**Background**

We rent training equipment to vocational schools. Trainees need to program an industrial six-axis robot arm, but schools can't give up a production cell for it. We want a robot arm training workstation: one bench with the arm, its controls, a touch panel and three exercises (picking and placing, following a path, writing). Units change schools every term, get pushed over door thresholds and are run by beginners.

**Goals**

- The arm carries 3 kg at its tool flange, tool included.
- Axes 1 to 3 reach 250 deg/s, axes 4 and 5 reach 320, and axis 6 reaches 420.
- The wrist reaches at least 500 mm from the arm's upright axis, and the arm swings through at least 300 degrees.
- The arm can write on a whole A4 sheet. The path exercise has flat and curved stretches.
- A teacher can move or swap the exercises without drilling.
- Tools and loose parts have two drawers, each for 15 kg. The controls are behind doors that latch shut.
- The trainee has an emergency stop on the bench and another on the hand-held pendant. Either one stops the arm, and the arm must not drop when power fails.

**Constraints**

- 300 units a year, at a factory cost of at most 9,000 euros each.
- Floor space when parked: 1600 x 1100 mm. Work surface: 700 to 900 mm above the floor.
- Mass: at most 150 kg with the controller. Two people roll it.
- Supply: 220 V, 50 Hz, at most 3 kW, with earth-leakage protection. Rooms have compressed air.
- Tool flange: ISO 9409-1-31.5-4-M5, so that our existing tools fit.
- The bench houses our stock six-axis controller: 449 wide, 442 deep, 310 high on its feet, 28.5 kg.
- Use: dry classrooms.

# The design

## What loads the arm and the bench

The worst static case is the arm stretched level with 3 kg at the flange. I estimate the links, with drives, at 5 kg (lower arm), 2.7 (elbow), 2 (forearm) and 1.2 (wrist).

- Axis 2: (5 x 0.14 + 2.7 x 0.31 + 2 x 0.48 + 1.2 x 0.61 + 3 x 0.652) x 9.81 = 51 N m.
- Axis 1 carries no weight about its own axis. Reaching 250 deg/s in 0.2 s takes 2.5 kg m² x 21.8 rad/s² = 55 N m.
- Foot: axis 2 can put 167 N m into it at peak. I size the foot for 400 N m, to cover collisions by beginners.

The bench must also survive thresholds and people leaning on it.

## Main choices

| Choice | Taken | Rejected, and why |
|---|---|---|
| Work surface | twelve hollow T-slot planks, roughly 25 kg | 10 mm aluminium plate: 1.41 x 0.96 x 0.01 x 2700 = 37 kg, and new holes for each new layout |
| Frame | welded steel tube | bolted aluminium profile: dearer, with joints that rolling can loosen |
| Arm housings | sand castings | milling from solid: the base alone needs a 270 x 190 x 172 block, 24 kg; die casting: seven steel tools for 300 a year |
| Drive of axis 3 | motor in the lower arm, with a belt | motor in line: 128 long behind the reducer, it would stand some 200 from the arm's middle, where the cover ends at 122 |
| Leads round axis 1 | loops rolling round the reducer | leads through the centre: needs a hollow motor and reducer in the largest size |

The cost limit decides the frame and the castings.

## Reaching an A4 sheet

The lower arm is 270 long. The wrist lies 302 ahead of axis 3 and 70 above it, which is 310 in a straight line, so the reach is 580. The writing stand is centred 477 to the side, and the sheet's far corner is 606 from axis 1. With the pen upright the wrist is 39 above axis 2 and reaches 578. The pen sits 40 off the flange's centre, so it gets to 618.

The paper is 230 wide, which leaves (230 - 210) / 2 = 10 beside the sheet. Magnetic holders don't stick to the aluminium plate, so removable tape holds the paper. It is 15 wide, half on the paper and half on the plate, and stays 10 - 7.5 = 2.5 clear of the sheet.

The stands are 150 mm trestles under 9.5 mm plates, clamped in the slots. Windows lighten the path and pallet plates.

## Six drives

All motors have brakes, and all reducers are strain wave units.

| Axis | Static need, N m | Reducer, rated / peak | Motor x ratio, N m | Speed at 6000 rpm, deg/s |
|---|---|---|---|---|
| 1 | none (55 to accelerate) | 67 / 167 | 1.27 x 120 = 152 | 300 |
| 2 | 51 | 67 / 167 | 152 | 300 |
| 3 | 20 | 31 / 70 | 0.48 x 100 = 48 | 360 |
| 4 | 2.5 | 5.4 / 18 | 0.32 x 50 = 16 | 720 |
| 5 | 2.5 | 5.4 / 18 | 0.16 x 50 = 8 | 720 |
| 6 | 1.2, load 40 off centre | 5.4 / 18 | 8 | 720 |

The reducers set the limit, not the motors. Motor torques are before losses. The brake of axis 2 holds 1.3 x 120 = 156 N m, three times the static load.

Axes 2, 3 and 5 have a reducer on one side and a ball bearing on the other. Axis 1 relies on its reducer's crossed rollers alone, which keeps the base low. Axis 5 has a belt too, so its motor lies across the forearm, 112 behind the axis. Both belt motors sit on slotted plates with a tension screw.

## Getting 330 degrees of swing past the cables

Power and signal leads form two separate stacks, each laced to a 0.1 mm spring band. The stacks roll between the base's wall and a sleeve round the reducer, on an acetal floor. Over 165 degrees of swing the bend travels only 165 x 46.2 / (46.2 + 89) = 56 degrees. Its radius of 21 stresses the band to about 195,000 x 0.05 / 21 = 460 MPa.

Above that, the leads climb the neck and the right cheek, then pass through the hollow elbow and a steel tube in axis 4. The leads of motors 4 to 6 part at plugs in the cheek. The air hose runs with the signal leads to a port on the forearm, and a coiled hose goes on to the tool.

## A foot that doesn't crush the table

Four M10 screws tie the arm's adapter plate to two bearers with 2 mm walls. Welded sleeves pass through bearers and planks, so neither hollow section takes the clamping force. At 400 N m over the 312 mm diagonal, a screw sees 1.3 kN.

The other 40 mm tubes have 1.2 mm walls, to save mass. The front sill, with 750 N at mid-span, reaches about 115 MPa beside a pivot hole. Four castors rated 80 kg each carry the bench.

## Pieces, materials and processes

| Pieces | Material | Process, and what it asks |
|---|---|---|
| Seven arm housings | A356 | sand-cast, seats milled; 1.2 degrees of draft, bosses run into walls |
| Arm covers | ABS | injection-moulded; 2.5 walls, rounded roots |
| Posts, rails, bearers | S235 tube | sawn, welded, powder-coated; holes for the planks drilled after welding |
| Panels, doors, drawers, guard | DC01 sheet | laser-cut or punched, most of them folded |
| Planks, stand legs and rails | 6063-T6 | extruded, sawn, drilled |
| Stand, mounting and port plates | 6061-T6 | laser-cut, then machined |
| Path plate | 5052-H32 | laser-cut, engraved, rolled |
| Cable floor | acetal | laser-cut, countersunk |

Motors, reducers, bearings, belts, castors, slides, locks, touch panel, pendant and pneumatics are bought.

## Controls, air and stopping

The controller stands behind the left doors. The leakage breaker, 24 V supply and PLC are behind the right ones. The controller's 2500 W and the supply's 60 W make 2560 W.

The pendant's stop and the fixed one are in series in both safety channels. The fixed stop's near edge is 760 from axis 1. At its height the tool reaches about 731. Level with axis 2 it reaches 780, so a hand coming down on the button can still be struck; the scanners named below must cover that.

The 15 mm cup at 0.8 bar of vacuum holds 0.08 x 143 mm² = 11 N. A block weighs 0.65 N.

## Building and servicing it

1. Weld, drill and coat the frame; fit castors, controls, doors and drawers.
2. Lay the planks and bolt down the adapter plate.
3. Build the arm upward from its base, feeding the harness through each link. The lower arm's support plate settles on its two bearings, is tightened, and only then is reamed and dowelled.
4. Screw the arm down, add the stands and fittings, then test earthing and stops.

Belts are reached under side covers. The encoder battery sits on the base's rear plate. A guarded button releases one chosen brake.

## Check against the brief

| Target | Verdict |
|---|---|
| 3 kg at the flange | met statically on every axis, with the load's centre up to 90 mm ahead of the flange: axis 5 then carries 3 x 9.81 x 0.162 + 0.35 = 5.1 of 5.4 N m, the wrist's 0.35 to be confirmed by weighing; duty cycle to be tested |
| Axis speeds | within motor speed on all axes, at most 5000 of 6000 rpm; the reducers' permitted input speed is to be confirmed by the supplier; to be tested under load |
| Reach 500, swing 300 degrees | met: 580 and 330 |
| A4 sheet | met: 12 mm of reach to spare, and the tape leaves the whole sheet free |
| Flat and curved path | met: 210 mm flat, then an arch of 83.5 mm inside radius |
| Exercises moved without drilling | met: two M6 screws in the slots hold each stand |
| Drawers, 15 kg | rails met, about 13 of 235 MPa; slides and the 0.76 mm drawer floors to be tested |
| Latched controls | met: a cam lock and a drop bolt on each pair of doors |
| Two stops, arm held without power | provided; to be tested |
| Floor 1600 x 1100 | met without the safety scanners: 1436 x 969 with castors turned outward; with them to be checked |
| Surface 700 to 900 | met: 810 |
| 150 kg, rolled by two people | **missed: about 171 kg estimated**, scanners not counted; rolling, also over thresholds, to be tested |
| 220 V, 3 kW, leakage protection | met: 2560 W, behind a 30 mA breaker |
| Tool flange, controller space | met: four M5 on a 31.5 circle; 45 mm remain over the controller, whose heat behind the louvred doors is still to be worked out |
| Dry classrooms | met: frame and sheet steel are painted or zinc-coated |
| 9,000 euros | not costed, which must be done for 300 a year before release; steel frame and sand castings serve it, the scanners count against it |

Trade-offs I accept, save where a change or question follows:

- The excess mass is the price of a steel bench with the controller inside. Question to the buyer, to be answered before release: do 171 kg stand, or may the controller travel apart, which leaves 171 - 28.5 = 142.5 kg to roll, still to be weighed with the scanners on?
- The tilt capacity of axis 1's only bearing at 167 N m, and at the foot's 400 N m in a collision, needs the supplier's confirmation before release.
- The spring bands' life is to be tested.
- Each lower arm and support plate stay a matched pair.
- The 74 mm front guard keeps loose blocks on the table, but it doesn't keep people out of the sweep: **that need is missed**. The arm can also reach the touch panel. Lessons run in programmed zones that leave the panel out, and at reduced speed. Before release, safety laser scanners must be fitted, and tested to stop the arm before anyone is within reach, unless it runs at 250 mm/s or less with the pendant's enabling switch held; they add cost and need clear floor. Still to be worked out are their places within 1600 x 1100 mm, the arm's stopping distance, the width of guarded floor that follows from it, and where the trainee stands while the arm runs. The model doesn't have the scanners.

design.py (build123d, millimetres) builds the pieces and their assembly, and ends with product, the parts list, where each made piece names the folder of its shop programs. Its other words: bodies: what moves as one, the first standing still; joins: how the copies of a body hold; joints: a tree, each at 0 in the pose drawn; stops: copies that meet at the end of a range; couples: gears, screws, belts and cables; springs: their two ends; cables: drawn only; order: each copy with the way it comes from, and how far; show: about six seconds of the product at work; yearly: how many are made in a year; spec: the ratings, loads, sizes and flows of such a product; drives: what moves each axis; tools: tool points with their payload; tolerances: datums, sizes and fits that matter, by piece. Part 1 of 5:

FILE: design.py
"""Robot training workstation: a six-axis arm, three exercise modules and a touch panel on a steel bench."""

import math
from collections import defaultdict, namedtuple
from contextlib import contextmanager
from functools import cache

from build123d import *


# ---------------------------------------------------------------- features
# A feature runs along "x", "y" or "z"; its sketch lies in the other two axes, in their order.
CUT, KEEP = Mode.SUBTRACT, Mode.INTERSECT
WAY = {"x": Vector(1, 0, 0), "y": Vector(0, 1, 0), "z": Vector(0, 0, 1)}
CENTRE = [(0, 0)]
DRAFT = 1.2  # of castings and mouldings, degrees
LEAN = math.tan(math.radians(DRAFT))
LEAD_IN = 0.5
EDGE_BREAK = 0.3  # on the edges of plates that are handled
PITCH = {3: 0.5, 4: 0.7, 5: 0.8, 6: 1, 8: 1.25, 10: 1.5}  # ISO metric coarse
CLEAR = {3: 3.4, 4: 4.5, 5: 5.5, 6: 6.6, 8: 9, 10: 11}  # ISO 273, medium
COUNTERBORE = {3: 6.5, 4: 8, 5: 10, 6: 11, 8: 15, 10: 18}


def plane(axis, at):
    return {"x": Plane.YZ.offset(at), "y": Plane.XZ.offset(-at), "z": Plane.XY.offset(at)}[axis]


def spot(axis, at, point=(0, 0)):
    return plane(axis, at).from_local_coords(point)


def polar(diameter, count, start=0.0, centre=(0, 0)):
    turns = [math.radians(start + 360 * k / count) for k in range(count)]
    return [(centre[0] + diameter / 2 * math.cos(t), centre[1] + diameter / 2 * math.sin(t)) for t in turns]


def grid(us, vs):
    return [(u, v) for u in us for v in vs]


def about(centres, points):
    return [(a + u, b + v) for a, b in centres for u, v in points]


def both(size):
    return -size, size


def outline(corners):
    """A polygon; a third number at a corner is its radius."""
    with BuildSketch() as shape:
        Polygon(*[c[:2] for c in corners], align=None)
        for u, v, radius in (c for c in corners if len(c) == 3):
            fillet(shape.vertices().sort_by_distance((u, v, 0))[0], radius)
    return shape.sketch


def oblong(u0, u1, v0, v1, radius=0.0):
    with BuildSketch() as shape:
        with Locations(((u0 + u1) / 2, (v0 + v1) / 2)):
            if radius:
                RectangleRounded(abs(u1 - u0), abs(v1 - v0), radius)
            else:
                Rectangle(abs(u1 - u0), abs(v1 - v0))
    return shape.sketch


def hexagon(across_flats):
    return outline(polar(across_flats / math.cos(math.pi / 6), 6))


def slab(sketch, axis, start, end, mode=Mode.ADD):
    return extrude(plane(axis, start) * sketch, abs(end - start), dir=WAY[axis] * (end - start), mode=mode)


def block(x0, x1, y0, y1, z0, z1, mode=Mode.ADD):
    return slab(oblong(x0, x1, y0, y1), "z", z0, z1, mode)


def turned(axis, profile, points=CENTRE, mode=Mode.ADD):
    """Revolves a profile of (diameter, place along the axis) about each of the points."""
    section = Plane.XZ * outline([(p[0] / 2, *p[1:]) for p in profile])
    solid = Solid.revolve(section.face(), 360, Axis.Z)
    return add([Location(Plane(spot(axis, 0, p), plane(axis, 0).x_dir, WAY[axis])) * solid for p in points], mode=mode)


def rods(diameter, axis, start, end, points=CENTRE, mode=Mode.ADD, draft=False):
    tip = diameter + 2 * LEAN * abs(end - start) * -draft
    return turned(axis, [(0, start), (diameter, start), (tip, end), (0, end)], points, mode)


def holes(diameter, axis, start, end, points=CENTRE):
    return rods(diameter, axis, start, end, points, CUT)


def seat(diameter, axis, mouth, floor, points=CENTRE):
    """A bore with a lead-in at its mouth."""
    step = math.copysign(LEAD_IN, floor - mouth)
    return turned(axis, [(0, mouth), (diameter + 2 * LEAD_IN, mouth), (diameter, mouth + step), (diameter, floor), (0, floor)], points, CUT)


def notch(centre):
    """A zero mark in a rim, open downward."""
    with BuildSketch() as mark:
        with Locations((centre[0], centre[1] - 2)):
            SlotCenterToCenter(4, 3, rotation=90)
    return mark.sketch


def countersunk(size, axis, face, end, points):
    """Holes for ISO 10642 screws."""
    step = math.copysign((2.24 * size - CLEAR[size]) / 2, end - face)
    return turned(axis, [(0, face), (2.24 * size, face), (CLEAR[size], face + step), (CLEAR[size], end), (0, end)], points, CUT)


def counterbored(size, axis, face, floor, end, points):
    return turned(axis, [(0, face), (COUNTERBORE[size], face), (COUNTERBORE[size], floor), (CLEAR[size], floor), (CLEAR[size], end), (0, end)], points, CUT)


def tapered(shape, axis, start, end, inset=0.0, radius=0.0):
    """An outline drawn along the axis with draft, and with its far edge rounded."""
    with BuildPart() as solid:
        extrude(plane(axis, start) * shape(inset), abs(end - start), dir=WAY[axis] * (end - start), taper=DRAFT)
        if radius:
            fillet(solid.faces().sort_by(Axis((0, 0, 0), WAY[axis] * (end - start)))[-1].edges(), radius)
    return solid.part


def inset_corners(corners, inset):
    """The corners of an anticlockwise polygon moved in, each with the radius that is left."""
    moved = []
    for before, corner, after in zip(corners[-1:] + corners, corners, corners[1:] + corners):
        a, b = (Vector(corner[:2]) - Vector(before[:2])).normalized(), (Vector(after[:2]) - Vector(corner[:2])).normalized()
        point = Vector(corner[:2]) + Vector(-a.Y - b.Y, a.X + b.X) * inset / (1 + a.dot(b))
        moved.append((point.X, point.Y, *[max(r - math.copysign(1, a.cross(b).Z) * inset, 1.5) for r in corner[2:]]))
    return moved


def polygon(corners):
    return lambda inset=0.0: outline(inset_corners(corners, inset))


def rectangle(u0, u1, v0, v1, radius):
    return lambda inset=0.0: oblong(u0 + inset, u1 - inset, v0 + inset, v1 - inset, max(radius - inset, 1.5))


# ---------------------------------------------------------------- standard parts and bought drive units
CAP_HEAD = {3: (5.5, 2.5), 4: (7, 3), 5: (8.5, 4), 6: (10, 5), 8: (13, 6), 10: (16, 8)}  # ISO 4762: head, key
BUTTON_HEAD = {3: (5.7, 1.65, 2), 4: (7.6, 2.2, 2.5), 5: (9.5, 2.75, 3), 6: (10.5, 3.3, 4), 10: (17.5, 5.5, 6)}  # ISO 7380: head, height, key
NUT = {4: (7, 3.2), 6: (10, 5.2), 10: (16, 8.4), 20: (24, 4), 32: (36, 5)}  # ISO 4032, and the sockets' panel nuts: across flats, height
WASHER = {4: (4.3, 9, 0.8), 6: (6.4, 12, 1.6), 8: (8.4, 16, 1.6), 10: (10.5, 20, 2)}  # ISO 7089
PILOT_PLAY, DOWEL_GRIP, BEARING_FLOAT = 0.03, 0.03, 0.8
ZERO_HOLE = 4 + PILOT_PLAY  # a pin of 4 goes through two links where their axis is at zero


def shank(size, length):
    return [(size, 0.12 * size - length), (0.76 * size, -length), (0, -length)]


def make_cap_screw(size, length):
    head, key = CAP_HEAD[size]
    with BuildPart() as screw:
        turned("z", [(0, size), (0.9 * head, size), (head, 0.9 * size), (head, 0), (size, 0), *shank(size, length)])
        slab(hexagon(key), "z", size, 0.45 * size, CUT)
    return screw.part


def make_button_screw(size, length):
    head, height, key = BUTTON_HEAD[size]
    with BuildPart() as screw:
        turned("z", [(0, height), (0.5 * head, height), (0.85 * head, 0.55 * height), (head, 0.15 * height), (head, 0), (size, 0), *shank(size, length)])
        slab(hexagon(key), "z", height, 0.35 * height, CUT)
    return screw.part


def make_countersunk_screw(size, length):
    with BuildPart() as screw:
        turned("z", [(0, 0), (2.24 * size, 0), (size, -0.62 * size), *shank(size, length)])
        slab(hexagon(BUTTON_HEAD[size][2]), "z", 0, -0.4 * size, CUT)
    return screw.part


def make_tapping_screw(size, length):
    with BuildPart() as screw:
        turned("z", [(0, 3.4), (5.2, 3.4), (8, 2), (8, 0), (size, 0), (size, 3.4 - length), (0.8, -length), (0, -length)])
        for arm in ((-2.2, 2.2, -0.5, 0.5), (-0.5, 0.5, -2.2, 2.2)):
            block(*arm, 1.4, 3.4, CUT)
    return screw.part


def make_set_screw(size, length):
    with BuildPart() as screw:
        turned("z", [(0, 0), (size, 0), *shank(size, length)])
        slab(hexagon(size / 2), "z", 0, -size / 2, CUT)
    return screw.part


def make_nut(size):
    with BuildPart() as nut:
        slab(hexagon(NUT[size][0]), "z", 0, NUT[size][1])
        holes(size, "z", 0, NUT[size][1])
    return nut.part


def make_lock_nut():  # ISO 7040, M6
    with BuildPart() as nut:
        add(make_nut(6))
        turned("z", [(6, NUT[6][1]), (9.4, NUT[6][1]), (8, 7), (6, 7)])
    return nut.part


RIVET_NUT, RIVET_HEAD, RIVET_THREAD = 6.2, 0.5, (-2.5, -7)  # M4: hole, with room for the frame's powder coat; head; thread as set


def make_rivet_nut():  # as set, without the collar that folds up behind the wall
    with BuildPart() as nut:
        turned("z", [(4.7, RIVET_HEAD), (6.9, RIVET_HEAD), (6.9, 0), (RIVET_NUT, 0), (RIVET_NUT, RIVET_THREAD[1]), (4, RIVET_THREAD[1]), (4, RIVET_THREAD[0]), (4.7, RIVET_THREAD[0])])
    return nut.part


CLINCH_NUT, STUD_FLANGE, STUD_LENGTH = 5.4, 1, 8  # M4: a clinch nut's hole; a weld stud to ISO 13918


def make_clinch_nut():
    with BuildPart() as nut:
        turned("z", [(4, 2), (7.9, 2), (7.9, 0), (CLINCH_NUT, 0), (CLINCH_NUT, -0.9), (4, -0.9)])
    return nut.part


def make_weld_stud():
    with BuildPart() as stud:
        turned("z", [(0, 0), (5.5, 0), (5.5, STUD_FLANGE), (3.5, STUD_FLANGE), (3.5, 2), (4, 2), (4, STUD_LENGTH - 0.4), (3.2, STUD_LENGTH), (0, STUD_LENGTH)])
    return stud.part


def make_hole_plug(hole):
    with BuildPart() as plug:  # its rib is drawn into the hole's wall
        turned("z", [(0, 1.5), (hole + 4, 1.5, 1), (hole + 4, 0), (hole, 0), (hole, -2), (hole + 0.8, -3), (hole, -5), (hole - 4, -5), (hole - 4, 0), (0, 0)])
    return plug.part


def make_ring(bore, outside, height):
    with BuildPart() as ring:
        turned("z", [(bore, 0), (outside, 0), (outside, height), (bore, height)])
    return ring.part


def make_dowel(diameter, length):
    with BuildPart() as pin:
        rods(diameter, "z", 0, length)
        chamfer(pin.edges().filter_by(GeomType.CIRCLE), LEAD_IN)
    return pin.part


PULL_DOWEL = (6, 20)  # ISO 8735, with a thread M4 to draw it by


def make_pull_dowel():
    with BuildPart() as pin:
        add(make_dowel(*PULL_DOWEL))
        holes(4, "z", PULL_DOWEL[1], PULL_DOWEL[1] - 10)
    return pin.part


LOCK_WASHER, LUG, LUG_REACH = (4.3, 8, 0.5), (4.3, 8, 0.8), 16  # bore, outside, thickness


def make_earth_lug():
    with BuildPart() as lug:
        add(make_ring(*LUG))
        block(3, LUG_REACH - 7, -2, 2, 0, LUG[2])
        rods(4.5, "x", LUG_REACH - 8, LUG_REACH, [(0, 2.3)])
    return lug.part


POST, POST_THREAD, POST_TAP, POST_HOLE = 15, 6, 7.5, 8.5  # M4 posts, to which the harness is tied


def make_standoff(size, across_flats, height, thread):
    with BuildPart() as standoff:
        slab(hexagon(across_flats), "z", 0, height)
        rods(size, "z", -thread, 0)
        holes(size, "z", height, height - POST_TAP)
    return standoff.part


SHOULDER_BEARING, FORK_BEARING = (100, 116, 8), (50, 65, 7)  # bore, outside, width


def make_bearing_ring(sizes, outer):
    bore, outside, width = sizes
    circle, ball = (bore + outside) / 2, (outside - bore) / 4
    with BuildPart() as ring:
        add(make_ring(circle + 0.6 * ball, outside, width) if outer else make_ring(bore, circle - 0.6 * ball, width))
        chamfer(ring.edges().filter_by(GeomType.CIRCLE).group_by(SortBy.RADIUS)[-1 if outer else 0], 0.3)
        with Locations((0, 0, width / 2)):  # the balls are drawn as one ring, on the inner race
            Torus(circle / 2, ball / 2 + 0.04 * outer, mode=CUT if outer else Mode.ADD)
    return ring.part


CIRCLIP_GROOVE, CIRCLIP = (47, 2.15), 2  # DIN 471, 50 x 2


def make_circlip():
    with BuildPart() as clip:
        rods(55, "z", 0, CIRCLIP, [(0.9, 0)])
        rods(8, "z", 0, CIRCLIP, grid([-25.5], both(6)))
        holes(CIRCLIP_GROOVE[0], "z", 0, CIRCLIP)
        holes(2.5, "z", 0, CIRCLIP, grid([-26.3], both(6)))
        block(-32, 0, -2.5, 2.5, 0, CIRCLIP, CUT)
    return clip.part


# AC servos: the flange's face is z = 0, the shaft points to +z, the plugs to +x
Servo = namedtuple("Servo", "name side length pilot bolts screw shaft reach bore grams")
SERVO_400 = Servo("AC servo motor 400 W, 1.27 N m, 3000 rpm, 6000 at most, 60 flange, brake 1.3 N m, absolute encoder", 60, 118, 50, polar(70, 4, 45), 5, 14, 30, 0, 1650)
SERVO_150 = Servo("AC servo motor 150 W, 0.48 N m, 3000 rpm, 6000 at most, 40 flange, brake 0.48 N m, absolute encoder", 40, 128, 30, polar(46, 2, 45), 4, 8, 25, 0, 800)
SERVO_50 = Servo("AC servo motor 50 W, 0.16 N m, 3000 rpm, 6000 at most, 40 flange, brake 0.2 N m, absolute encoder", 40, 84, 30, polar(46, 2, 45), 4, 8, 25, 0, 500)
SERVO_HOLLOW = Servo("hollow-shaft AC servo motor 100 W, 0.32 N m, 3000 rpm, 6000 at most, bore 14, brake 0.35 N m, absolute encoder", 54, 86, 44, polar(64, 3, 60), 4, 19, 22, 14, 850)
SERVO_FLANGE, HOLLOW_FLANGE, SERVO_PLUG, END_WALL = 6, 72, 8, 5
TUBE_BUSH = (13, 15, 22, 1)  # in the hollow motor's end cap: bore, outside, flange and its thickness
STATOR_END, BRAKE_END = 0.52, 0.78  # shares of the length
END_SCREW = {14: 5, 8: 3}  # thread in the shaft's end


def servo_section(servo):
    with BuildSketch() as section:
        if servo.bore:
            Circle(servo.side / 2)
        else:
            Rectangle(servo.side, servo.side)
            across = 2 * math.hypot(*servo.bolts[0]) - CAP_HEAD[servo.screw][0] - 1
            Rectangle(across, across, rotation=45, mode=KEEP)
    return section.sketch


def shaft_flat(diameter):
    return diameter / 2 - (0.5 if diameter < 10 else 1)


def flatted(diameter):
    with BuildSketch() as section:
        Circle(diameter / 2)
        add(oblong(shaft_flat(diameter), diameter, *both(diameter)), mode=CUT)
    return section.sketch


def make_servo_stator(servo):
    end, pilot = -STATOR_END * servo.length, servo.pilot - PILOT_PLAY
    with BuildPart() as stator:
        slab(servo_section(servo), "z", end, -SERVO_FLANGE)
        if servo.bore:
            rods(HOLLOW_FLANGE, "z", -SERVO_FLANGE, 0)
        else:
            slab(oblong(*both(servo.side / 2), *both(servo.side / 2), servo.side / 10), "z", -SERVO_FLANGE, 0)
        turned("z", [(0, 0), (pilot, 0), (pilot, 2), (pilot - 2 * LEAD_IN, 2.5), (0, 2.5)])
        holes(CLEAR[servo.screw], "z", -SERVO_FLANGE, 0, servo.bolts)
        holes(servo.shaft + 0.1, "z", end, 2.5)  # front bearing and oil seal
        holes(0.55 * servo.side + 1, "z", end, -SERVO_FLANGE - 3)
    return stator.part


def make_servo_rotor(servo):
    with BuildPart() as rotor:
        rods(servo.shaft, "z", END_WALL + 1 - servo.length, 4)
        slab(flatted(servo.shaft), "z", 4, servo.reach)
        rods(0.55 * servo.side, "z", 2 - STATOR_END * servo.length, -SERVO_FLANGE - 4)  # magnets
        rods(0.7 * servo.side, "z", -STATOR_END * servo.length - 8, -STATOR_END * servo.length - 5)  # brake disc
        rods(0.6 * servo.side, "z", 7 - servo.length, 9 - servo.length)  # code disc
        if servo.bore:
            holes(servo.bore, "z", -servo.length, servo.reach)
        else:
            holes(END_SCREW[servo.shaft], "z", servo.reach, servo.reach - 12)
    return rotor.part


def make_servo_brake(servo):
    front, back = -STATOR_END * servo.length, -BRAKE_END * servo.length
    with BuildPart() as brake:
        slab(servo_section(servo), "z", back, front)
        block(0, servo.side / 2 + SERVO_PLUG, -7, 7, back + 3, front - 3)  # keyed power and brake plug
        holes(servo.shaft + 0.1, "z", back, front)  # rear bearing
        holes(0.7 * servo.side + 1, "z", front - 8.2, front - 4.8)
    return brake.part


def make_servo_encoder(servo):
    front = -BRAKE_END * servo.length
    with BuildPart() as encoder:
        turned("z", [(0, front), (servo.side - 3, front), (servo.side - 3, -servo.length, 2), (0, -servo.length)])
        block(0, servo.side / 2 + SERVO_PLUG - 2, -6, 6, 3 - servo.length, front - 3)  # keyed signal plug
        holes(0.6 * servo.side + 2, "z", END_WALL - servo.length, front)
        if servo.bore:
            seat(TUBE_BUSH[1] - DOWEL_GRIP, "z", -servo.length, front)
    return encoder.part


def make_tube_bush():
    bore, outside, flange, thick = TUBE_BUSH
    with BuildPart() as bush:
        turned("z", [(bore + 0.06, thick), (flange, thick), (flange, 0), (outside, 0), (outside, -END_WALL), (bore + 1, -END_WALL), (bore + 0.06, LEAD_IN - END_WALL)])
    return bush.part


# Strain wave units: the flange's back is z = 0 and the output looks to +z
Reducer = namedtuple("Reducer", "name ratio flange thick bolts screw body top output face taps tap pilot back spline deck shaft shaft_end grams")
REDUCER_25 = Reducer("strain wave reducer, unit 25, 120 to 1, 67 N m, crossed roller bearing", 120, 107, 10, polar(96, 8), 5, 86, 42, 66, 46, polar(48, 8), 6, 80, 4, 63, 30, 14, 17, 1500)
REDUCER_17 = Reducer("strain wave reducer, high-torque unit 17, 100 to 1, 31 N m, crossed roller bearing, input shaft", 100, 79, 8, polar(71, 6), 4, 63, 23, 48, 29, polar(30, 6), 5, 60, 4, 43, 16, 8, -18, 680)
REDUCER_HOLLOW = Reducer("strain wave reducer, hollow unit 14, 50 to 1, 5.4 N m, crossed roller bearing, bore 14", 50, 70, 7, polar(62, 6, -30), 3, 54, 26, 44, 32, polar(32, 8), 3, 52, 4, 36, 19, 19, 8, 520)
REDUCER_14 = Reducer("strain wave reducer, flat unit 14, 50 to 1, 5.4 N m, crossed roller bearing, input shaft", 50, 66, 6, polar(58, 6), 3, 50, 13, 40, 19, polar(25, 8), 3, 50, 4, 36, 8, 8, -18, 360)
REDUCER_TOOL = Reducer("strain wave reducer, unit 14, 50 to 1, 5.4 N m, crossed roller bearing, tool flange", 50, 67, 7, polar(59, 6), 3, 50, 8, 40, 13, polar(31.5, 4, 45), 5, 51, 16, 36, 0, 8, -6, 420)
TOOL_RECESS, TOOL_RECESS_DEPTH, TOOL_PIN, TOOL_PIN_AT = 20, 4, 5, (0, 15.75)  # ISO 9409-1-31.5-4-M5
SUNK_HEAD, HUB_FLOOR, SEAL, HOLLOW_HUB, HUB_SCREW = 3.2, 2, 2, -10, -7  # the hollow unit's hub reaches out behind, for a set screw
HUB_SEAL, TUBE_O_RING, O_RING_GROOVE = (13, 19, 3), (13, 1.5), (15.4, 2)  # they shut the hollow unit's grease room on the cable tube: a lip seal in the hub, an O-ring squeezed 20 % in the output
FLANGE_PLUG = (8, 8)  # DIN 906, M8 x 1: it shuts the way to the wave generator's screw in the tool flange
DOWELS = {3: 8, 5: 12}  # diameter: length


def output_pin(unit, turn=0, sense=1):
    """The dowel that clocks a link to the output, between two screws: its diameter, and its place."""
    return 5 if unit.tap > 5 else 3, polar(2 * math.hypot(*unit.taps[0]), 1, sense * (180 / len(unit.taps) + turn))


def pin_hole(pin, axis, start, end):
    holes(pin[0] - DOWEL_GRIP, axis, start, end, pin[1])


def tap_depth(unit):
    return min(2 * unit.tap + 1, unit.face - unit.deck - 2)


def race(unit, play):
    """The crossed rollers, drawn as one ring of their section"""
    middle, half = (unit.deck + unit.top - SEAL) / 2, min((unit.top - SEAL - unit.deck) / 2 - 0.3, 4) + play
    return [(unit.output - 2 * half, middle), (unit.output, middle - half), (unit.output + 2 * half, middle), (unit.output, middle + half)]


def make_reducer_housing(unit):
    body, pilot = unit.body - PILOT_PLAY, unit.pilot - PILOT_PLAY
    with BuildPart() as housing:
        turned("z", [(0, -unit.back), (pilot - 1, -unit.back), (pilot, 0.5 - unit.back), (pilot, 0), (unit.flange, 0), (unit.flange, unit.thick), (body, unit.thick), (body, unit.top - 0.5), (body - 1, unit.top), (0, unit.top)])
        holes(unit.spline + 0.4, "z", 2 - unit.back, unit.top)  # circular spline
        holes(unit.output + 0.1, "z", unit.deck - 0.2, unit.top)
        holes(unit.output + 5, "z", unit.top - SEAL, unit.top)
        turned("z", race(unit, 0.06), mode=CUT)
        holes(unit.shaft + 8.1, "z", -unit.back, 2 - unit.back)
        holes(CLEAR[unit.screw], "z", 0, unit.thick, unit.bolts)
        if unit is REDUCER_TOOL:
            holes(5.9, "z", unit.thick - SUNK_HEAD, unit.thick, unit.bolts)
    return housing.part


def make_reducer_output(unit):
    output = unit.output - PILOT_PLAY
    with BuildPart() as flange:
        turned("z", [(0, unit.deck), (output, unit.deck), (output, unit.face - 0.5), (output - 1, unit.face), (0, unit.face)])
        turned("z", race(unit, 0))
        turned("z", [(unit.spline - 1.6, 2.5 - unit.back), (unit.spline, 2.5 - unit.back), (unit.spline, unit.deck), (unit.spline - 1.6, unit.deck)])  # flexspline, drawn round and without teeth
        holes(unit.tap, "z", unit.face, unit.face - tap_depth(unit), unit.taps)
        if unit is REDUCER_HOLLOW:
            holes(TUBE_O_RING[0] + 0.4, "z", unit.deck, unit.face)
            seat(O_RING_GROOVE[0], "z", unit.face, unit.face - O_RING_GROOVE[1])
        elif unit is REDUCER_25:
            holes(0.8 * unit.shaft, "z", unit.deck, unit.face)
        if unit is REDUCER_TOOL:
            seat(TOOL_RECESS, "z", unit.face, unit.face - TOOL_RECESS_DEPTH)
            holes(FLANGE_PLUG[0], "z", unit.deck, unit.face)
            holes(TOOL_PIN + PILOT_PLAY, "z", unit.face, unit.face - 6, [TOOL_PIN_AT])
        else:
            pin, place = output_pin(unit)
            seat(pin + PILOT_PLAY, "z", unit.face, unit.face - pin - 3, place)
    return flange.part


def make_wave_generator(unit):
    hub = HOLLOW_HUB if unit is REDUCER_HOLLOW else 0.5 - unit.back
    with BuildPart() as generator:
        rods(unit.spline - 1.8, "z", 3 - unit.back, 3 - unit.back + unit.spline / 6)  # the oval cam and its thin ball bearing are drawn as one disc
        rods(unit.shaft + 8, "z", hub, max(unit.shaft_end + HUB_FLOOR, 4 - unit.back))
        if unit.shaft_end < -unit.back:
            slab(flatted(unit.shaft), "z", unit.shaft_end, 1 - unit.back)
        else:
            slab(flatted(unit.shaft + PILOT_PLAY), "z", hub, unit.shaft_end, CUT)
            holes(CLEAR[END_SCREW[unit.shaft]] if unit.shaft in END_SCREW else SERVO_HOLLOW.bore, "z", hub, unit.deck)
        if unit is REDUCER_HOLLOW:
            holes(SET_SCREW[0], "x", 0, unit.shaft, [(0, HUB_SCREW)])
            floor = unit.shaft_end + HUB_FLOOR
            turned("z", [(HUB_SEAL[1], floor), (unit.shaft + 8, floor), (unit.shaft + 8, floor + HUB_SEAL[2]), (HUB_SEAL[1], floor + HUB_SEAL[2])])
    return generator.part


def make_hub_seal():
    bore, outside, width = HUB_SEAL
    with BuildPart() as seal:  # its lip looks toward the grease, and is drawn into the tube
        turned("z", [(bore + 1, 0), (outside, 0), (outside, width), (outside - 2, width), (outside - 2, 1), (bore + 2, 1), (bore + 1.6, width), (bore + 0.6, width), (bore - 0.8, width - 0.6), (bore - 0.8, width - 1.2)])
    return seal.part


def make_o_ring(bore, cord):
    with BuildPart() as ring:
        Torus((bore + cord) / 2, cord / 2)
    return ring.part


def make_reducer_seal(unit):
    with BuildPart() as seal:
        turned("z", [(unit.output - 0.7, unit.top - SEAL), (unit.output + 5, unit.top - SEAL), (unit.output + 5, unit.top), (unit.output - 0.7, unit.top)])  # its lip is drawn into the output
    return seal.part


# HTD 3M belts, 9 wide, on pulleys of 20 teeth
BELT_PITCH, BELT_WIDTH, PULLEY_TEETH, PULLEY_LENGTH, PULLEY_FLANGE = 3, 9, 20, 12.6, 1.2
PITCH_R = PULLEY_TEETH * BELT_PITCH / (2 * math.pi)
BELT_LAND, BELT_BACK, BELT_TOOTH = PITCH_R - 0.38, PITCH_R + 0.8, [(-0.9, 0), (-0.45, 1.1), (0.45, 1.1), (0.9, 0)]
SET_SCREW = (3, 4)


def make_pulley(flanged=True):
    with BuildPart() as pulley:
        rods(2 * BELT_LAND - 0.04, "z", 0, PULLEY_LENGTH)
        with PolarLocations(0, PULLEY_TEETH):
            add(Solid.extrude(outline([(BELT_LAND + 0.2, -1.1), (BELT_LAND + 0.2, 1.1), (BELT_LAND - 1.25, 0.6), (BELT_LAND - 1.25, -0.6)]).face(), (0, 0, PULLEY_LENGTH)), mode=CUT)
        for z in (0, PULLEY_LENGTH - PULLEY_FLANGE) * flanged:
            rods(23, "z", z, z + PULLEY_FLANGE)
        slab(flatted(SERVO_50.shaft), "z", 0, PULLEY_LENGTH, CUT)
        holes(SET_SCREW[0], "x", 0, 12, [(0, PULLEY_LENGTH / 2)])
    return pulley.part


def belt_length(centres):
    return round(2 * centres + PULLEY_TEETH * BELT_PITCH)


def make_belt(centres):
    def on_loop(s, radius):
        arc = math.pi * PITCH_R
        s, far = s % (centres + arc), s % (2 * (centres + arc)) >= centres + arc
        turn = max(s - centres, 0) / PITCH_R
        u, v = min(s, centres) + radius * math.sin(turn), radius * math.cos(turn)
        return (centres - u, -v) if far else (u, v)

    teeth = belt_length(centres) // BELT_PITCH
    with BuildPart() as belt:
        with BuildSketch():
            with Locations((centres / 2, 0)):
                SlotCenterToCenter(centres, 2 * BELT_BACK)
            add(outline([on_loop(k * BELT_PITCH + s, BELT_LAND + 0.05 - depth) for k in range(teeth) for s, depth in BELT_TOOTH][::-1]), mode=CUT)
        extrude(amount=BELT_WIDTH / 2, both=True)
    return belt.part


def make_panel_part(thread, depth, collar, height, bore=0.0):
    """A socket, button or air fitting that screws into a plate: the plate's face is z = 0."""
    with BuildPart() as part:
        turned("z", [(0, -depth), (thread, -depth), (thread, 0), (collar - 2, 0), (collar - 2, height - 0.6), (collar - 3.2, height), (0, height)])
        slab(hexagon(collar), "z", 0, min(4, height / 2))
        if bore:
            holes(bore, "z", height, height - min(8, height))
            holes(min(bore, thread / 2), "z", height, -depth)
    return part.part


PORT_THREAD, PORT_HEIGHT, FITTING_HEIGHT = 5, 11, 13
AIR_ELBOW = (4, 8, 4, 10.5, 12, 18.5)  # push-in elbow M5 for hose 4: thread's length, hexagon and its height, body, the hose's axis over the seat, reach


def make_air_port():
    with BuildPart() as port:
        add(make_panel_part(12, PORT_THREAD, 14, PORT_HEIGHT, 4))
        holes(5, "z", -PORT_THREAD, 0)
    return port.part


def make_air_elbow():
    thread, flats, flats_high, body, level, reach = AIR_ELBOW
    with BuildPart() as elbow:  # its body swivels on the stud, and is drawn fixed
        rods(5, "z", -thread, 0)
        slab(hexagon(flats), "z", 0, flats_high)
        turned("z", [(0, flats_high), (body, flats_high), (body, level + body / 2, 2), (0, level + body / 2)])
        turned("x", [(0, 0), (body - 0.5, 0), (body - 0.5, reach - 2.2), (6, reach - 2.2), (6, reach - 1.1), (8, reach - 1.1), (8, reach), (0, reach)], [(0, level)])
        holes(2.5, "z", -thread, level + 1.5)
        turned("x", [(0, 0), (2, 0), (2, reach - 15), (4, reach - 15), (4, reach), (0, reach)], [(0, level)], CUT)
    return elbow.part


def make_shrouded_button():
    with BuildPart() as button:
        add(make_panel_part(12, 20, 20, 14))
        turned("z", [(0, 14), (13, 14), (13, 6), (10, 6), (10, 9), (0, 9)], mode=CUT)  # the button lies deep in its collar
    return button.part


# ---------------------------------------------------------------- the arm
# Each link has x forward, y to the arm's left and z up, with its origin on its own axis.
ARM_AT = (0, 80)
SHOULDER_Z, LOWER_ARM, ELBOW_OFFSET, FOREARM, FLANGE = 290, 270, 70, 302, 72
POSE = {1: -4, 2: 2, 3: 27, 4: 0, 5: 61, 6: -10}
RANGE = {1: (-165, 165), 2: (-110, 110), 3: (-110, 70), 4: (-160, 160), 5: (-120, 120), 6: (-400, 400)}
WALL, COVER_WALL, COVER_HOLE, SKIN = 5, 2.5, 3.8, 1.5  # a seat lies SKIN under the cast face round it
COVER_BLEND = COVER_WALL / 2  # in the covers' inside corners
WEB = 13  # between motor and reducer of axes 1 and 2

# Adapter plate, on the table, and the mounting plate on it
ADAPTER, ADAPTER_THICK, MOUNT, MOUNT_THICK, MOUNT_BOLTS = 280, 9.53, 204, 15, grid(both(91), both(91))
ADAPTER_BOLTS, ADAPTER_WINDOW, MOTOR_WELL = grid(both(100), both(120)), 150, 96
FOOT_BOLTS, FOOT_PINS, FOOT_HEADS = polar(156, 4, 45), grid([0], both(82)), -4.5  # four M10 and two pins of 6


def make_adapter_plate():
    with BuildPart() as plate:
        slab(oblong(*both(ADAPTER / 2), *both(ADAPTER / 2), 2), "z", 0, ADAPTER_THICK)
        slab(oblong(*both(ADAPTER_WINDOW / 2), *both(ADAPTER_WINDOW / 2), 20), "z", 0, ADAPTER_THICK, CUT)
        countersunk(10, "z", ADAPTER_THICK, 0, ADAPTER_BOLTS)
        holes(8, "z", 0, ADAPTER_THICK, MOUNT_BOLTS)
    return plate.part


def make_mounting_plate():
    with BuildPart() as plate:
        slab(oblong(*both(MOUNT / 2), *both(MOUNT / 2), 12), "z", -MOUNT_THICK, 0)
        holes(MOTOR_WELL, "z", -MOUNT_THICK, 0)
        holes(CLEAR[8], "z", -MOUNT_THICK, 0, MOUNT_BOLTS)
        counterbored(10, "z", -MOUNT_THICK, FOOT_HEADS, 0, FOOT_BOLTS)
        holes(6 - DOWEL_GRIP, "z", -MOUNT_THICK, 0, FOOT_PINS)
    return plate.part


# Base
BASE_D, BASE_TOP, BOX_HALF, BOX_BACK, BOX_TOP = 190, 172, 76, -175, 160
DECK, DECK_THICK, MOTOR_SPOT = 120, 7, 86  # reducer 1 stands on the deck
FEED_RIB = (14, 107)  # under the deck, from the left wall to the web, which it feeds in the mould: half width and underside
FOOT_FLANGE, FOOT_BOSS, FOOT_LUG = (156, 8), (26, 26), 20  # bore and height; diameter and height; half width where a boss runs into the wall
SWING_BOLTS, STOP_R, ZERO_1 = polar(128, 6, 30), 80, [(-115, 0)]
STOP_LUG, CORBEL, STOP_PAD = (74, 6, 171.5), (22, 163.5), (12, 8, 5)  # the lug's tip, half width and top, and the half width and top of what it stands on
BOX_SCREWS, EARTH_SCREW = grid(both(66), (11, 149)), (-167, 135)
TRAY, TRAY_SHEET, TRAY_FOOT, TRAY_GAP = (44, 88.5), 3, DECK + 0.5, (58.5, 48)  # the floor that the harness rolls on; behind, it is open outside that radius over that half angle
TRAY_LOW, TRAY_TOP = TRAY_FOOT + POST, TRAY_FOOT + POST + TRAY_SHEET


def from_back(radius, angle):
    return polar(2 * radius, 1, 180 - angle)[0]


TRAY_POSTS = [from_back(76, angle) for angle in (*both(76), *both(130))]


def box_section(inset=0.0):
    fall = LEAN * BOX_HALF
    return outline([(inset - BOX_HALF, inset), (BOX_HALF - inset, inset), (BOX_HALF - inset, BOX_TOP - fall - inset, 10 - inset), (0, BOX_TOP - inset), (inset - BOX_HALF, BOX_TOP - fall - inset, 10 - inset)])


@cache
def base_outside():
    with BuildPart() as body:
        turned("z", [(0, 0), (BASE_D, 0), (BASE_D, BASE_TOP), (0, BASE_TOP)])
        slab(box_section(), "x", 0, BOX_BACK)
    return body.part


def foot_lug(at):
    """Ties a boss into the wall: outward in front, and sideways into the box's corner behind."""
    radius, (u, v) = FOOT_BOSS[0] / 2, at
    turn, reach = (math.degrees(math.atan2(v, u)), BASE_D / 2 - math.hypot(u, v)) if u > 0 else (math.copysign(90, v), BOX_HALF - abs(v))
    return Location(at, turn) * outline([(0, -radius), (reach, -FOOT_LUG), (2 * reach, -FOOT_LUG), (2 * reach, FOOT_LUG), (reach, FOOT_LUG), (0, radius)])


@cache
def base_room(past=1.0):
    inside, top = BASE_D - 2 * WALL, DECK + SKIN
    with BuildPart() as room:
        rods(inside, "z", -past, BASE_TOP + past)
        slab(box_section(WALL), "x", -20, BOX_BACK - past)
        turned("z", [(0, top), (inside + 6, top), (inside + 6, top - DECK_THICK), (124, top - DECK_THICK), (106, DECK - WEB - SKIN), (0, DECK - WEB - SKIN)], mode=CUT)
        block(*both(FEED_RIB[0]), MOTOR_SPOT / 2, BASE_D / 2, FEED_RIB[1], top - 1, CUT)
        turned("z", [(FOOT_FLANGE[0], -past), (inside + 2, -past), (inside + 2, FOOT_FLANGE[1]), (FOOT_FLANGE[0], FOOT_FLANGE[1], 2)], mode=CUT)
        rods(FOOT_BOSS[0], "z", -past, FOOT_BOSS[1], FOOT_BOLTS, CUT)
        for at in FOOT_BOLTS:
            slab(foot_lug(at), "z", -past, FOOT_BOSS[1], CUT)
        rods(20, "z", -past, 18, FOOT_PINS, CUT)
        for half, level in (STOP_LUG[1:], CORBEL):
            block(-BASE_D / 2, -STOP_LUG[0], *both(half), BOX_TOP - WALL, level, CUT)
        rods(12, "z", BOX_TOP - 11, BOX_TOP, ZERO_1, CUT)
        rods(16, "x", BOX_BACK - past, BOX_BACK + 18, BOX_SCREWS, CUT)
        rods(SERVO_400.pilot - 6, "z", DECK - WEB - 3, top + 1)
    return room.part


def pin_slot():
    """The second pin only keeps the foot from turning."""
    with BuildSketch() as slot:
        with Locations(FOOT_PINS[1]):
            SlotCenterToCenter(2, 6 + PILOT_PLAY, rotation=90)
    return slot.sketch


def make_base():
    with BuildPart() as base:
        add(base_outside())
        add(base_room(), mode=CUT)
        holes(REDUCER_25.flange + 1, "z", DECK + 3, DECK)
        seat(REDUCER_25.pilot, "z", DECK, DECK - REDUCER_25.back - 0.5)
        seat(SERVO_400.pilot, "z", DECK - WEB, DECK)
        holes(MOTOR_SPOT, "z", DECK - WEB - 3, DECK - WEB)
        holes(REDUCER_25.screw, "z", DECK, DECK - WEB - 3, REDUCER_25.bolts)
        holes(SERVO_400.screw, "z", DECK, DECK - WEB, SERVO_400.bolts)
        holes(18, "z", DECK + 3, DECK - WEB - 3, SWING_BOLTS)  # the driver's way to the swing plate's screws
        holes(10, "z", DECK + 3, TRAY_FOOT, TRAY_POSTS)
        holes(4, "z", DECK + SKIN, DECK - WEB, TRAY_POSTS)
        holes(ZERO_HOLE, "z", BOX_TOP, BOX_TOP - 7, ZERO_1)
        holes(10, "z", 0, 20, FOOT_BOLTS)
        holes(6 + PILOT_PLAY, "z", 0, 11, FOOT_PINS[:1])
        slab(pin_slot(), "z", 0, 11, CUT)
        holes(4, "x", BOX_BACK, BOX_BACK + 10, BOX_SCREWS)
        holes(4, "y", BOX_HALF, BOX_HALF - WALL, [EARTH_SCREW])
    return base.part


def make_pad(length, width, thick):
    with BuildPart() as pad:
        block(*both(length / 2), *both(width / 2), 0, thick)
    return pad.part


def ring_sector(inner, outer, half_angle):
    """About +u."""
    with BuildSketch() as sector:
        Circle(outer)
        Circle(inner, mode=CUT)
        add(outline([(0, 0), *[polar(4 * outer, 1, half_angle * k / 2)[0] for k in range(-2, 3)]]), mode=KEEP)
    return sector.sketch


# Connector plate, encoder board and battery at the back of the base
CONNECTOR_PLATE, STANDOFF_THREAD = 4.76, 4
BOARD, BOARD_THICK, BOARD_Z, STANDOFF = (112, 64), 1.6, 106, 10
BOARD_HOLES = grid(both(BOARD[0] / 2 - 5), both(BOARD[1] / 2 - 5))
HOST_PLUG, DATA_PLUG, BATTERY_PLUG, ENCODER_PLUGS = (-30, 25), (0, 25), (30, 25), [(15.2 * (k - 2.5), -24) for k in range(6)]
BOARD_POSTS = [(u, BOARD_Z + v) for u, v in BOARD_HOLES]
SOCKETS, RELEASE_BUTTON, AIR_INLET = {"Power": (32, (-42, 30)), "Signal": (20, (4, 30))}, (54, 58), (42, 30)
BATTERY_AT, BATTERY_SCREWS = (0, 58), grid(both(34), [58])


def make_connector_plate():
    with BuildPart() as plate:
        slab(oblong(*both(BOX_HALF), 0.5, BOX_TOP - 1, 10), "x", BOX_BACK, BOX_BACK - CONNECTOR_PLATE)
        for diameter, points in ((CLEAR[4], BOX_SCREWS), (3, BOARD_POSTS + BATTERY_SCREWS), (12, [RELEASE_BUTTON, AIR_INLET]), *[(size + 0.5, [at]) for size, at in SOCKETS.values()]):
            holes(diameter, "x", BOX_BACK, BOX_BACK - CONNECTOR_PLATE, points)
    return plate.part


def make_encoder_board():
    with BuildPart() as board:
        slab(oblong(*both(BOARD[0] / 2), *both(BOARD[1] / 2)), "z", 0, BOARD_THICK)
        holes(3.2, "z", 0, BOARD_THICK, BOARD_HOLES)
    return board.part


def make_battery():
    with BuildPart() as pack:
        slab(oblong(-39, 39, -9, 9, 3), "z", 0, 2)
        slab(oblong(-9, 9, 0, 18, 4), "x", -28, 28)
        holes(CLEAR[3], "z", 0, 2, [(u, 0) for u, _ in BATTERY_SCREWS])
    return pack.part


# Swing plate, between reducer 1 and the shoulder
SWING_D, SWING_LOW, SWING_TOP, SWING_HOLE, SWING_HEADS, SWING_PLAY = 144, DECK + REDUCER_25.face - 2, 176, 22, 5.5, 0.12
REEL, REEL_BORE, REEL_LOW = 92, 88, TRAY_TOP + 1  # a sleeve round the reducer, onto which the harness rolls
SWING_CABLES, CABLE_HOLE, SWING_PIN, PIN_1 = (-58, 0), 20, (5, [(64, 0)]), output_pin(REDUCER_25, 180)
SWING_POST, SWING_EARTH, CLAMP_HEADS = from_back(38, 45), from_back(38, -70), SWING_TOP - 3.2

# Round axis 1 the leads stand in two stacks, each laced to a spring band that keeps it upright and presses it to the base's wall and to the sleeve
BAND, BAND_Z, BAND_HOLE, LOOP_OUT, LOOP_IN, LOOP_BEND = (0.1, 24), TRAY_TOP + 12.5, 4.2, 89, REEL / 2 + 0.2, 158
CLAMP, CLAMP_BACK, CLAMP_LAND, CLAMP_SQUEEZE, CLAMP_TAP = (18, 9.5, 25), 3.04, 5, 0.2, 9  # length, thickness and height; its land bears on the band, between two groups of three leads
THICK_LEAD, THIN_LEAD, CLAMP_SCREWS, CLAMP_FEET = 4, 3, grid(both(5), [CLAMP[2] / 2]), grid(both(5), [6.7])
FIXED_CLAMP, TURNING_CLAMP = (84.5, 62), (49.3, 32)  # the band's radius there, and its angle from the back


def clamp_place(side, turning):
    """On the band's back and the clamp's underside, with y toward the leads."""
    radius, angle = TURNING_CLAMP if turning else FIXED_CLAMP
    return Pos(*from_back(radius, side * angle), SWING_LOW - CLAMP[2] if turning else TRAY_TOP) * Rot(0, 0, 270 - 180 * turning - side * angle)


def clamp_feet(turning):
    return [tuple((clamp_place(side, turning) * Pos(*at)).position)[:2] for side in both(1) for at in CLAMP_FEET]


def band_line(side, lift):
    """From the fixed clamp round the bend to the turning one, that far from the band's back."""
    fixed, turning, bend = side * FIXED_CLAMP[1], side * TURNING_CLAMP[1] - POSE[1], side * LOOP_BEND - POSE[1] * LOOP_IN / (LOOP_IN + LOOP_OUT)
    start, end, ease = Vector(from_back(FIXED_CLAMP[0] - lift, fixed)), Vector(from_back(TURNING_CLAMP[0] + lift, turning)), side * 35
    outward, back = Vector(from_back(1, fixed + side * 90)), Vector(from_back(1, turning - side * 90))
    with BuildLine() as line:
        held = Line(start - outward * CLAMP[0] / 2, start + outward * CLAMP[0] / 2)
        run = Spline(held @ 1, from_back(LOOP_OUT - lift, fixed + ease), tangents=(outward, from_back(1, fixed + ease + side * 90)))
        for point in (from_back(LOOP_OUT - lift, bend), from_back(LOOP_IN + lift, bend), from_back(LOOP_IN + lift, turning + 1.5 * ease)):
            run = TangentArc(run @ 1, point, tangent=run % 1)
        run = Spline(run @ 1, end - back * CLAMP[0] / 2, tangents=(run % 1, back))
        Line(run @ 1, end + back * CLAMP[0] / 2)
    return Wire(line.edges())


def make_band(side):
    back, face = band_line(side, 0), band_line(side, BAND[0])
    with BuildPart() as band:
        with BuildSketch(Plane.XY.offset(BAND_Z)):
            with BuildLine():
                add([back, face])
                for end in (0, 1):
                    Line(back @ end, face @ end)
            make_face()
        extrude(amount=BAND[1] / 2, both=True)
        for place in (clamp_place(side, False), Rot(0, 0, POSE[1]) * clamp_place(side, True)):
            with Locations(place):
                holes(BAND_HOLE, "y", -1, 1, [(u, BAND_Z - place.position.Z) for u, _ in CLAMP_SCREWS])
    return band.part


def clamp_channels():
    """Each channel's lower and upper edge, and its floor."""
    land, thin = (CLAMP[2] - CLAMP_LAND) / 2, BAND[0] + THIN_LEAD - CLAMP_SQUEEZE
    return (0, THICK_LEAD, thin + THICK_LEAD - THIN_LEAD), (THICK_LEAD, land, thin), (land + CLAMP_LAND, CLAMP[2], thin)


def make_band_clamp():
    length, thick, height = CLAMP
    with BuildPart() as clamp:
        block(*both(length / 2), BAND[0], BAND[0] + thick, 0, height)
        for low, high, floor in clamp_channels():
            block(*both(length / 2), 0, floor, low, high, CUT)
        holes(3, "y", 0, BAND[0] + thick, CLAMP_SCREWS)
        for face, floor in ((0, CLAMP_TAP), (height, height - CLAMP_TAP)):
            holes(3, "z", face, floor, CLAMP_FEET)
    return clamp.part


def make_clamp_plate():
    with BuildPart() as plate:
        slab(oblong(*both(CLAMP[0] / 2), 0, CLAMP[2], 1), "y", -CLAMP_BACK, 0)
        countersunk(3, "y", -CLAMP_BACK, 0, CLAMP_SCREWS)
    return plate.part


def make_cable_tray():
    with BuildPart() as floor:
        add(make_ring(2 * TRAY[0], 2 * TRAY[1], TRAY_SHEET))
        slab(Rot(0, 0, 180) * ring_sector(TRAY_GAP[0], BASE_D, TRAY_GAP[1]), "z", 0, TRAY_SHEET, CUT)
        holes(10, "z", 0, TRAY_SHEET, [at for at in polar(2 * math.hypot(*SWING_BOLTS[0]), 6, 30 + POSE[1]) if at[0] > -TRAY[0]])  # the driver's way to the swing plate's screws
        countersunk(4, "z", TRAY_SHEET, 0, TRAY_POSTS)
        countersunk(3, "z", 0, TRAY_SHEET, clamp_feet(False))
    return floor.part


def make_swing_plate():
    outside, rounded = SWING_D - SWING_PLAY, CABLE_HOLE + 4 * LEAD_IN
    with BuildPart() as plate:
        turned("z", [(0, REEL_LOW), (REEL - 1, REEL_LOW), (REEL, REEL_LOW + LEAD_IN), (REEL, SWING_LOW),
                     (outside - 1, SWING_LOW), (outside, SWING_LOW + LEAD_IN), (outside, SWING_TOP - LEAD_IN), (outside - 1, SWING_TOP), (0, SWING_TOP)])
        seat(REEL_BORE, "z", REEL_LOW, SWING_LOW)
        seat(REDUCER_25.output, "z", SWING_LOW, DECK + REDUCER_25.face)
        holes(CLEAR[6], "z", SWING_LOW, SWING_TOP, REDUCER_25.taps)
        counterbored(5, "z", SWING_LOW, SWING_LOW + SWING_HEADS, SWING_TOP, SWING_BOLTS)
        holes(SWING_HOLE, "z", SWING_LOW, SWING_TOP)
        turned("z", [(0, SWING_LOW), (rounded, SWING_LOW), (CABLE_HOLE, SWING_LOW + 1), (CABLE_HOLE, SWING_TOP - 1), (rounded, SWING_TOP), (0, SWING_TOP)], [SWING_CABLES], CUT)
        holes(4, "z", SWING_LOW, SWING_TOP, [SWING_POST, SWING_EARTH])
        counterbored(3, "z", SWING_TOP, CLAMP_HEADS, SWING_LOW, clamp_feet(True))
        for pin in (PIN_1, SWING_PIN):
            pin_hole(pin, "z", SWING_LOW, SWING_TOP)
    return plate.part


# Shoulder
SKIRT_D, SKIRT_LOW, SKIRT_RIM, CONE_D, CONE_TOP, SCOOP = 240, 166, 179, 126, 206, 199
DRUM_D, DRUM_HALF, AXIS_2 = 120, 55, [(0, SHOULDER_Z)]
NECK = [(194, 72, 62, 2.2), (206, 58, 53, 3), (217, 50, 50, 4.5), (230, 48, 49, 6), (254, 48, 49, 6), (278, 48, 49, 6)]  # z, half length, half width, fullness
RING_D, RING_LOW, SEAT_2, BLIND_2, SPIGOT_2, SPIGOT_BORE = 174, SWING_TOP - 3, 13, 12.5, -58, 90
SKIRT_PAD, SKIRT_MARK, ZERO_2 = (-9, 9, SKIRT_LOW + 1.5, SKIRT_RIM - 2, 2), [(0, 172)], [(0, -62)]


def squircle(a, b, power):
    turns = [k * math.pi / 16 for k in range(32)]
    reach = [(abs(math.cos(t)) ** power + abs(math.sin(t)) ** power) ** (-1 / power) for t in turns]
    return Wire(Edge.make_spline([Vector((a - 1.5 * LEAN * b * r * abs(math.sin(t))) * r * math.cos(t), b * r * math.sin(t)) for r, t in zip(reach, turns)], periodic=True, parameters=list(range(33))))

@cache
def shoulder_outside():
    with BuildPart() as body:
        turned("z", [(0, SKIRT_LOW), (SKIRT_D, SKIRT_LOW), (SKIRT_D, SKIRT_RIM + 1, 4), (CONE_D, CONE_TOP), (0, CONE_TOP + 6)])
        for side in both(1):  # the cone is flattened under the lower arm's cheeks
            slab(outline([(side * 46, SCOOP + 1.5), (side * 120, SCOOP - 1), (side * 120, 230), (side * 46, 230)]), "x", *both(SKIRT_D / 2), CUT)
        add(tapered(rectangle(*SKIRT_PAD), "y", SKIRT_D / 2 - 2, SKIRT_D / 2 + 1.5))
        add(Solid.make_loft([Pos(0, 0, z) * squircle(a, b, power) for z, a, b, power in NECK]))
        end = DRUM_D - 2 * LEAN * DRUM_HALF
        turned("y", [(0, -DRUM_HALF), (end, -DRUM_HALF, 2), (DRUM_D, 0), (end, DRUM_HALF, 2), (0, DRUM_HALF)], AXIS_2)
    return body.part


@cache
def shoulder_room(past=1.0, stock=0.0):
    inside, back = SKIRT_D - 2 * WALL, SEAT_2 - WEB - SKIN
    with BuildPart() as room:
        turned("z", [(0, SKIRT_LOW - past), (inside, SKIRT_LOW - past), (inside, SKIRT_RIM - 3, 3), (RING_D, 188.5, 3), (RING_D, RING_LOW - stock), (SWING_D - 8, RING_LOW - stock), (SWING_D - 8, 193, 3), (0, 193)])
        rods(16, "z", RING_LOW - stock, 195, SWING_BOLTS + SWING_PIN[1], CUT)
        rods(10, "z", SKIRT_LOW - past, SKIRT_RIM, ZERO_1, CUT)
        slab(outline([(-62, 190), (62, 190), (52, 200), (42, 212), (42, 224), (-42, 224), (-42, 212), (-52, 200)]), "y", -22, 22)
        slab(oblong(-40, 40, -41, 41, 20), "z", 190, 262)
        rods(DRUM_D - 2, "y", back, DRUM_HALF, AXIS_2, CUT)
        turned("y", [(0, back), (108, back, 4), (108, -47), (SPIGOT_BORE, -51), (SPIGOT_BORE, SPIGOT_2 - 8 - past), (0, SPIGOT_2 - 8 - past)], AXIS_2)
        rods(SERVO_400.pilot - 6, "y", back - 1, SEAT_2 + 3, AXIS_2)
        rods(REDUCER_25.flange - 3, "y", SEAT_2 + SKIN, DRUM_HALF + past, AXIS_2)
    return room.part


def spigot(bearing, root, shoulder, centre):
    """A bearing's seat on the arm's right side, with its shoulder and a gap for retaining compound."""
    bore, _, width = bearing
    fit = bore - PILOT_PLAY
    turned("y", [(0, root), (bore + 4, root), (bore + 4, shoulder), (fit, shoulder), (fit, shoulder - width + LEAD_IN), (fit - 1, shoulder - width), (0, shoulder - width)], centre)


def make_shoulder():
    with BuildPart() as shoulder:
        add(shoulder_outside())
        spigot(SHOULDER_BEARING, -DRUM_HALF, SPIGOT_2, AXIS_2)
        add(shoulder_room(), mode=CUT)
        seat(SWING_D, "z", RING_LOW, SWING_TOP)
        holes(5, "z", SWING_TOP, SWING_TOP + 12, SWING_BOLTS)
        seat(SWING_PIN[0] + PILOT_PLAY, "z", SWING_TOP, SWING_TOP + 8, SWING_PIN[1])
        holes(8, "z", RING_LOW, RING_LOW + 20, [(STOP_R, 0)])
        holes(ZERO_HOLE, "z", SKIRT_LOW, SCOOP, ZERO_1)
        holes(ZERO_HOLE, "y", DRUM_HALF, 36, about(AXIS_2, ZERO_2))
        holes(3, "y", SKIRT_D / 2 + 2, SKIRT_D / 2 - 2, SKIRT_MARK)
        holes(REDUCER_25.flange + 1, "y", DRUM_HALF, SEAT_2, AXIS_2)
        seat(REDUCER_25.pilot, "y", SEAT_2, SEAT_2 - REDUCER_25.back - 0.5, AXIS_2)
        seat(SERVO_400.pilot, "y", SEAT_2 - WEB, SEAT_2, AXIS_2)
        holes(MOTOR_SPOT, "y", SEAT_2 - WEB - 3, SEAT_2 - WEB, AXIS_2)
        holes(REDUCER_25.screw, "y", SEAT_2, SEAT_2 - BLIND_2, about(AXIS_2, REDUCER_25.bolts))
        holes(SERVO_400.screw, "y", SEAT_2, SEAT_2 - WEB, about(AXIS_2, SERVO_400.bolts))
    return shoulder.part


# Lower arm: a cheek with the beam on the left, a support plate on the right, and a cover on each
CHEEK_IN, CHEEK_PARTING, CHEEK_OUT, ARM_HALF, ARM_EDGE, BOSS_IN = 57, 62, 84, 122, 18, 51.5
POD_LOW, POD_HIGH, POD_WAIST = (-4, 70), (288, 48), 1800  # height and radius of both ends; radius of the hollow flanks
BEAM, BEAM_END = [(-50, 73, 10), (50, 73, 10), (42, 204, 3), (19, 204, 5), (-8, 172, 12), (-46, 150, 8)], -55
BEAM_DISH = (95, 14, 136)  # a hollow in the beam's front, into which the forearm folds however it is rolled: radius, depth and height
POD_SCREWS = [(side * u, v) for side in both(1) for u, v in ((62, -13), (46.5, 125), (39.5, 296))]
AXIS_3 = [(0, LOWER_ARM)]
SEAT_3, MOTOR_3, SPIGOT_3, OUTPUT_2 = 64, 120, -53, SEAT_2 + REDUCER_25.face
BEAM_SCREWS, BEAM_PINS = [(39, 84), (-39, 84), (31, 193), (-35, 143)], [(0, 82), (7, 176)]
BEAM_BOSS = (15, 20, 4)  # for these, at the beam's end only: diameter, length, and the radius of its inner end
PIN_2, ZERO_3, CHEEK_FLOOR = output_pin(REDUCER_25, 90, -1), [(-38, 0)], SEAT_3 + SKIN
CHEEK_POSTS, CHEEK_EARTH, PLUG_LENGTH, PLUG_HEIGHT = [(35, 104), (-35, 104), (0, 228)], (24, 160), 36, 14  # on the support plate
ARM_PLUGS = {"Power plug": (26, (12, 196)), "Signal plug": (20, (-22, 184))}  # width and place
# The belt motors of axes 3 and 5 slide on like plates; u runs from the motor toward the reducer
SLIDE_PLATE, SLIDE_THICK, SLIDE_SLOTS, SLIDE_TRAVEL = (24, 33), 7.94, grid(both(14), both(27.5)), 6
JACK, JACK_SCREWS, JACK_Z, JACK_HEIGHT = (28, 36), grid([32], both(10)), 4.5, 9
SLIDE_BED, SLIDE_WINDOW = (-28, 39, 34, 5), (-32, 24, 22, 5)


def plug_ears(width):
    return grid(both(width / 2 + 4), [12])


ARM_PLUG_SCREWS = [point for width, at in ARM_PLUGS.values() for point in about([at], plug_ears(width))]


def pod(inset=0.0):
    """The lower arm's side: round at both ends, with slightly hollow flanks."""
    (v0, r0), (v1, r1) = POD_LOW, POD_HIGH
    a, b = POD_WAIST + r0, POD_WAIST + r1
    rise = (a * a - b * b + (v1 - v0) ** 2) / (2 * (v1 - v0))
    centre, foot, top = Vector(math.sqrt(a * a - rise * rise), v0 + rise), Vector(0, v0), Vector(0, v1)
    low, high = foot + (centre - foot).normalized() * (r0 - inset), top + (centre - top).normalized() * (r1 - inset)
    waist = centre + ((low + high) / 2 - centre).normalized() * (POD_WAIST + inset)
    with BuildSketch() as shape:
        with BuildLine():
            ThreePointArc(low, (0, v0 - r0 + inset), (-low.X, low.Y))
            ThreePointArc(high, (0, v1 + r1 - inset), (-high.X, high.Y))
            for side in both(1):
                ThreePointArc(*[(side * p.X, p.Y) for p in (low, waist, high)])
        make_face()
    return shape.sketch


def elbow_boss(inset=0.0):
    with BuildSketch() as shape:
        with Locations((0, (LOWER_ARM + POD_HIGH[0]) / 2)):
            SlotCenterToCenter(POD_HIGH[0] - LOWER_ARM, 2 * (POD_HIGH[1] - 4.5 - inset), rotation=90)
    return shape.sketch


def lugs(screws, outward, root, tip):
    """Bosses for a cover's screws, which run out into the wall; outward is the coordinate that points to it."""
    shape = outline([(-5.6, -5.6, 5.5), (20, -5.6), (20, 5.6), (-5.6, 5.6, 5.5)])
    return [tapered(lambda _: Location(at, 90 * outward + 180 * (at[outward] < 0)) * shape, "y", root, tip) for at in screws]


def tray(shape, side, floor, rim, inset, screws, outward, stock):
    """What is hollow in a cheek, from its rim."""
    with BuildPart() as hollow:
        add(tapered(shape, "y", side * (rim + stock), side * floor, inset - LEAN * stock, 2))
        add(lugs(screws, outward, side * (floor - 1), side * (rim + stock + 1)), mode=CUT)
    return hollow.part


@cache
def cheek(side, stock=0.0):
    with BuildPart() as body:
        add(tapered(pod, "y", side * CHEEK_PARTING, side * (CHEEK_OUT + stock)))
        add(tapered(pod, "y", side * CHEEK_PARTING, side * CHEEK_IN, radius=3.5))
        add(tapered(elbow_boss, "y", side * CHEEK_IN, side * BOSS_IN, radius=1.5))
        add(tray(pod, side, SEAT_3 + SKIN, CHEEK_OUT, WALL + 0.5, POD_SCREWS, 0, stock), mode=CUT)
    return body.part


def on_lower_arm(points):
    return [(-v, MOTOR_3 + u) for u, v in points]


def slide_outline(sizes, centre, upright):
    start, end, half, radius = sizes
    return oblong(-half, half, centre + start, centre + end, radius) if upright else oblong(centre + start, centre + end, -half, half, radius)


def dish(grow=0.0):
    radius, depth, level = BEAM_DISH
    foot, top = (Vector(u, 0, v) for u, v, _ in BEAM[1:3])
    face = foot + (top - foot) * (level - foot.Z) / (top.Z - foot.Z)
    return Solid.make_sphere(radius + grow, Plane(face + WAY["x"] * (radius - depth)))


@cache
def lower_arm_outside(stock=0.0):
    with BuildPart() as body:
        add(tapered(polygon(BEAM), "y", CHEEK_IN, BEAM_END - stock, -1.2))
        add(dish(), mode=CUT)
        add(cheek(1, stock))
    return body.part


@cache
def beam_room(past=1.0):
    with BuildPart() as room:
        slab(polygon(BEAM)(WALL + 0.5), "y", CHEEK_IN - 1, BEAM_END - past)
        add(dish(WALL + 0.5), mode=CUT)
        diameter, length, radius = BEAM_BOSS
        turned("y", [(0, BEAM_END - past), (diameter, BEAM_END - past), (diameter, BEAM_END + length, radius), (0, BEAM_END + length)], BEAM_SCREWS + BEAM_PINS, CUT)
        slab(slide_outline(SLIDE_WINDOW, MOTOR_3, True), "y", CHEEK_IN - 2, SEAT_3 + SKIN + past)
    return room.part
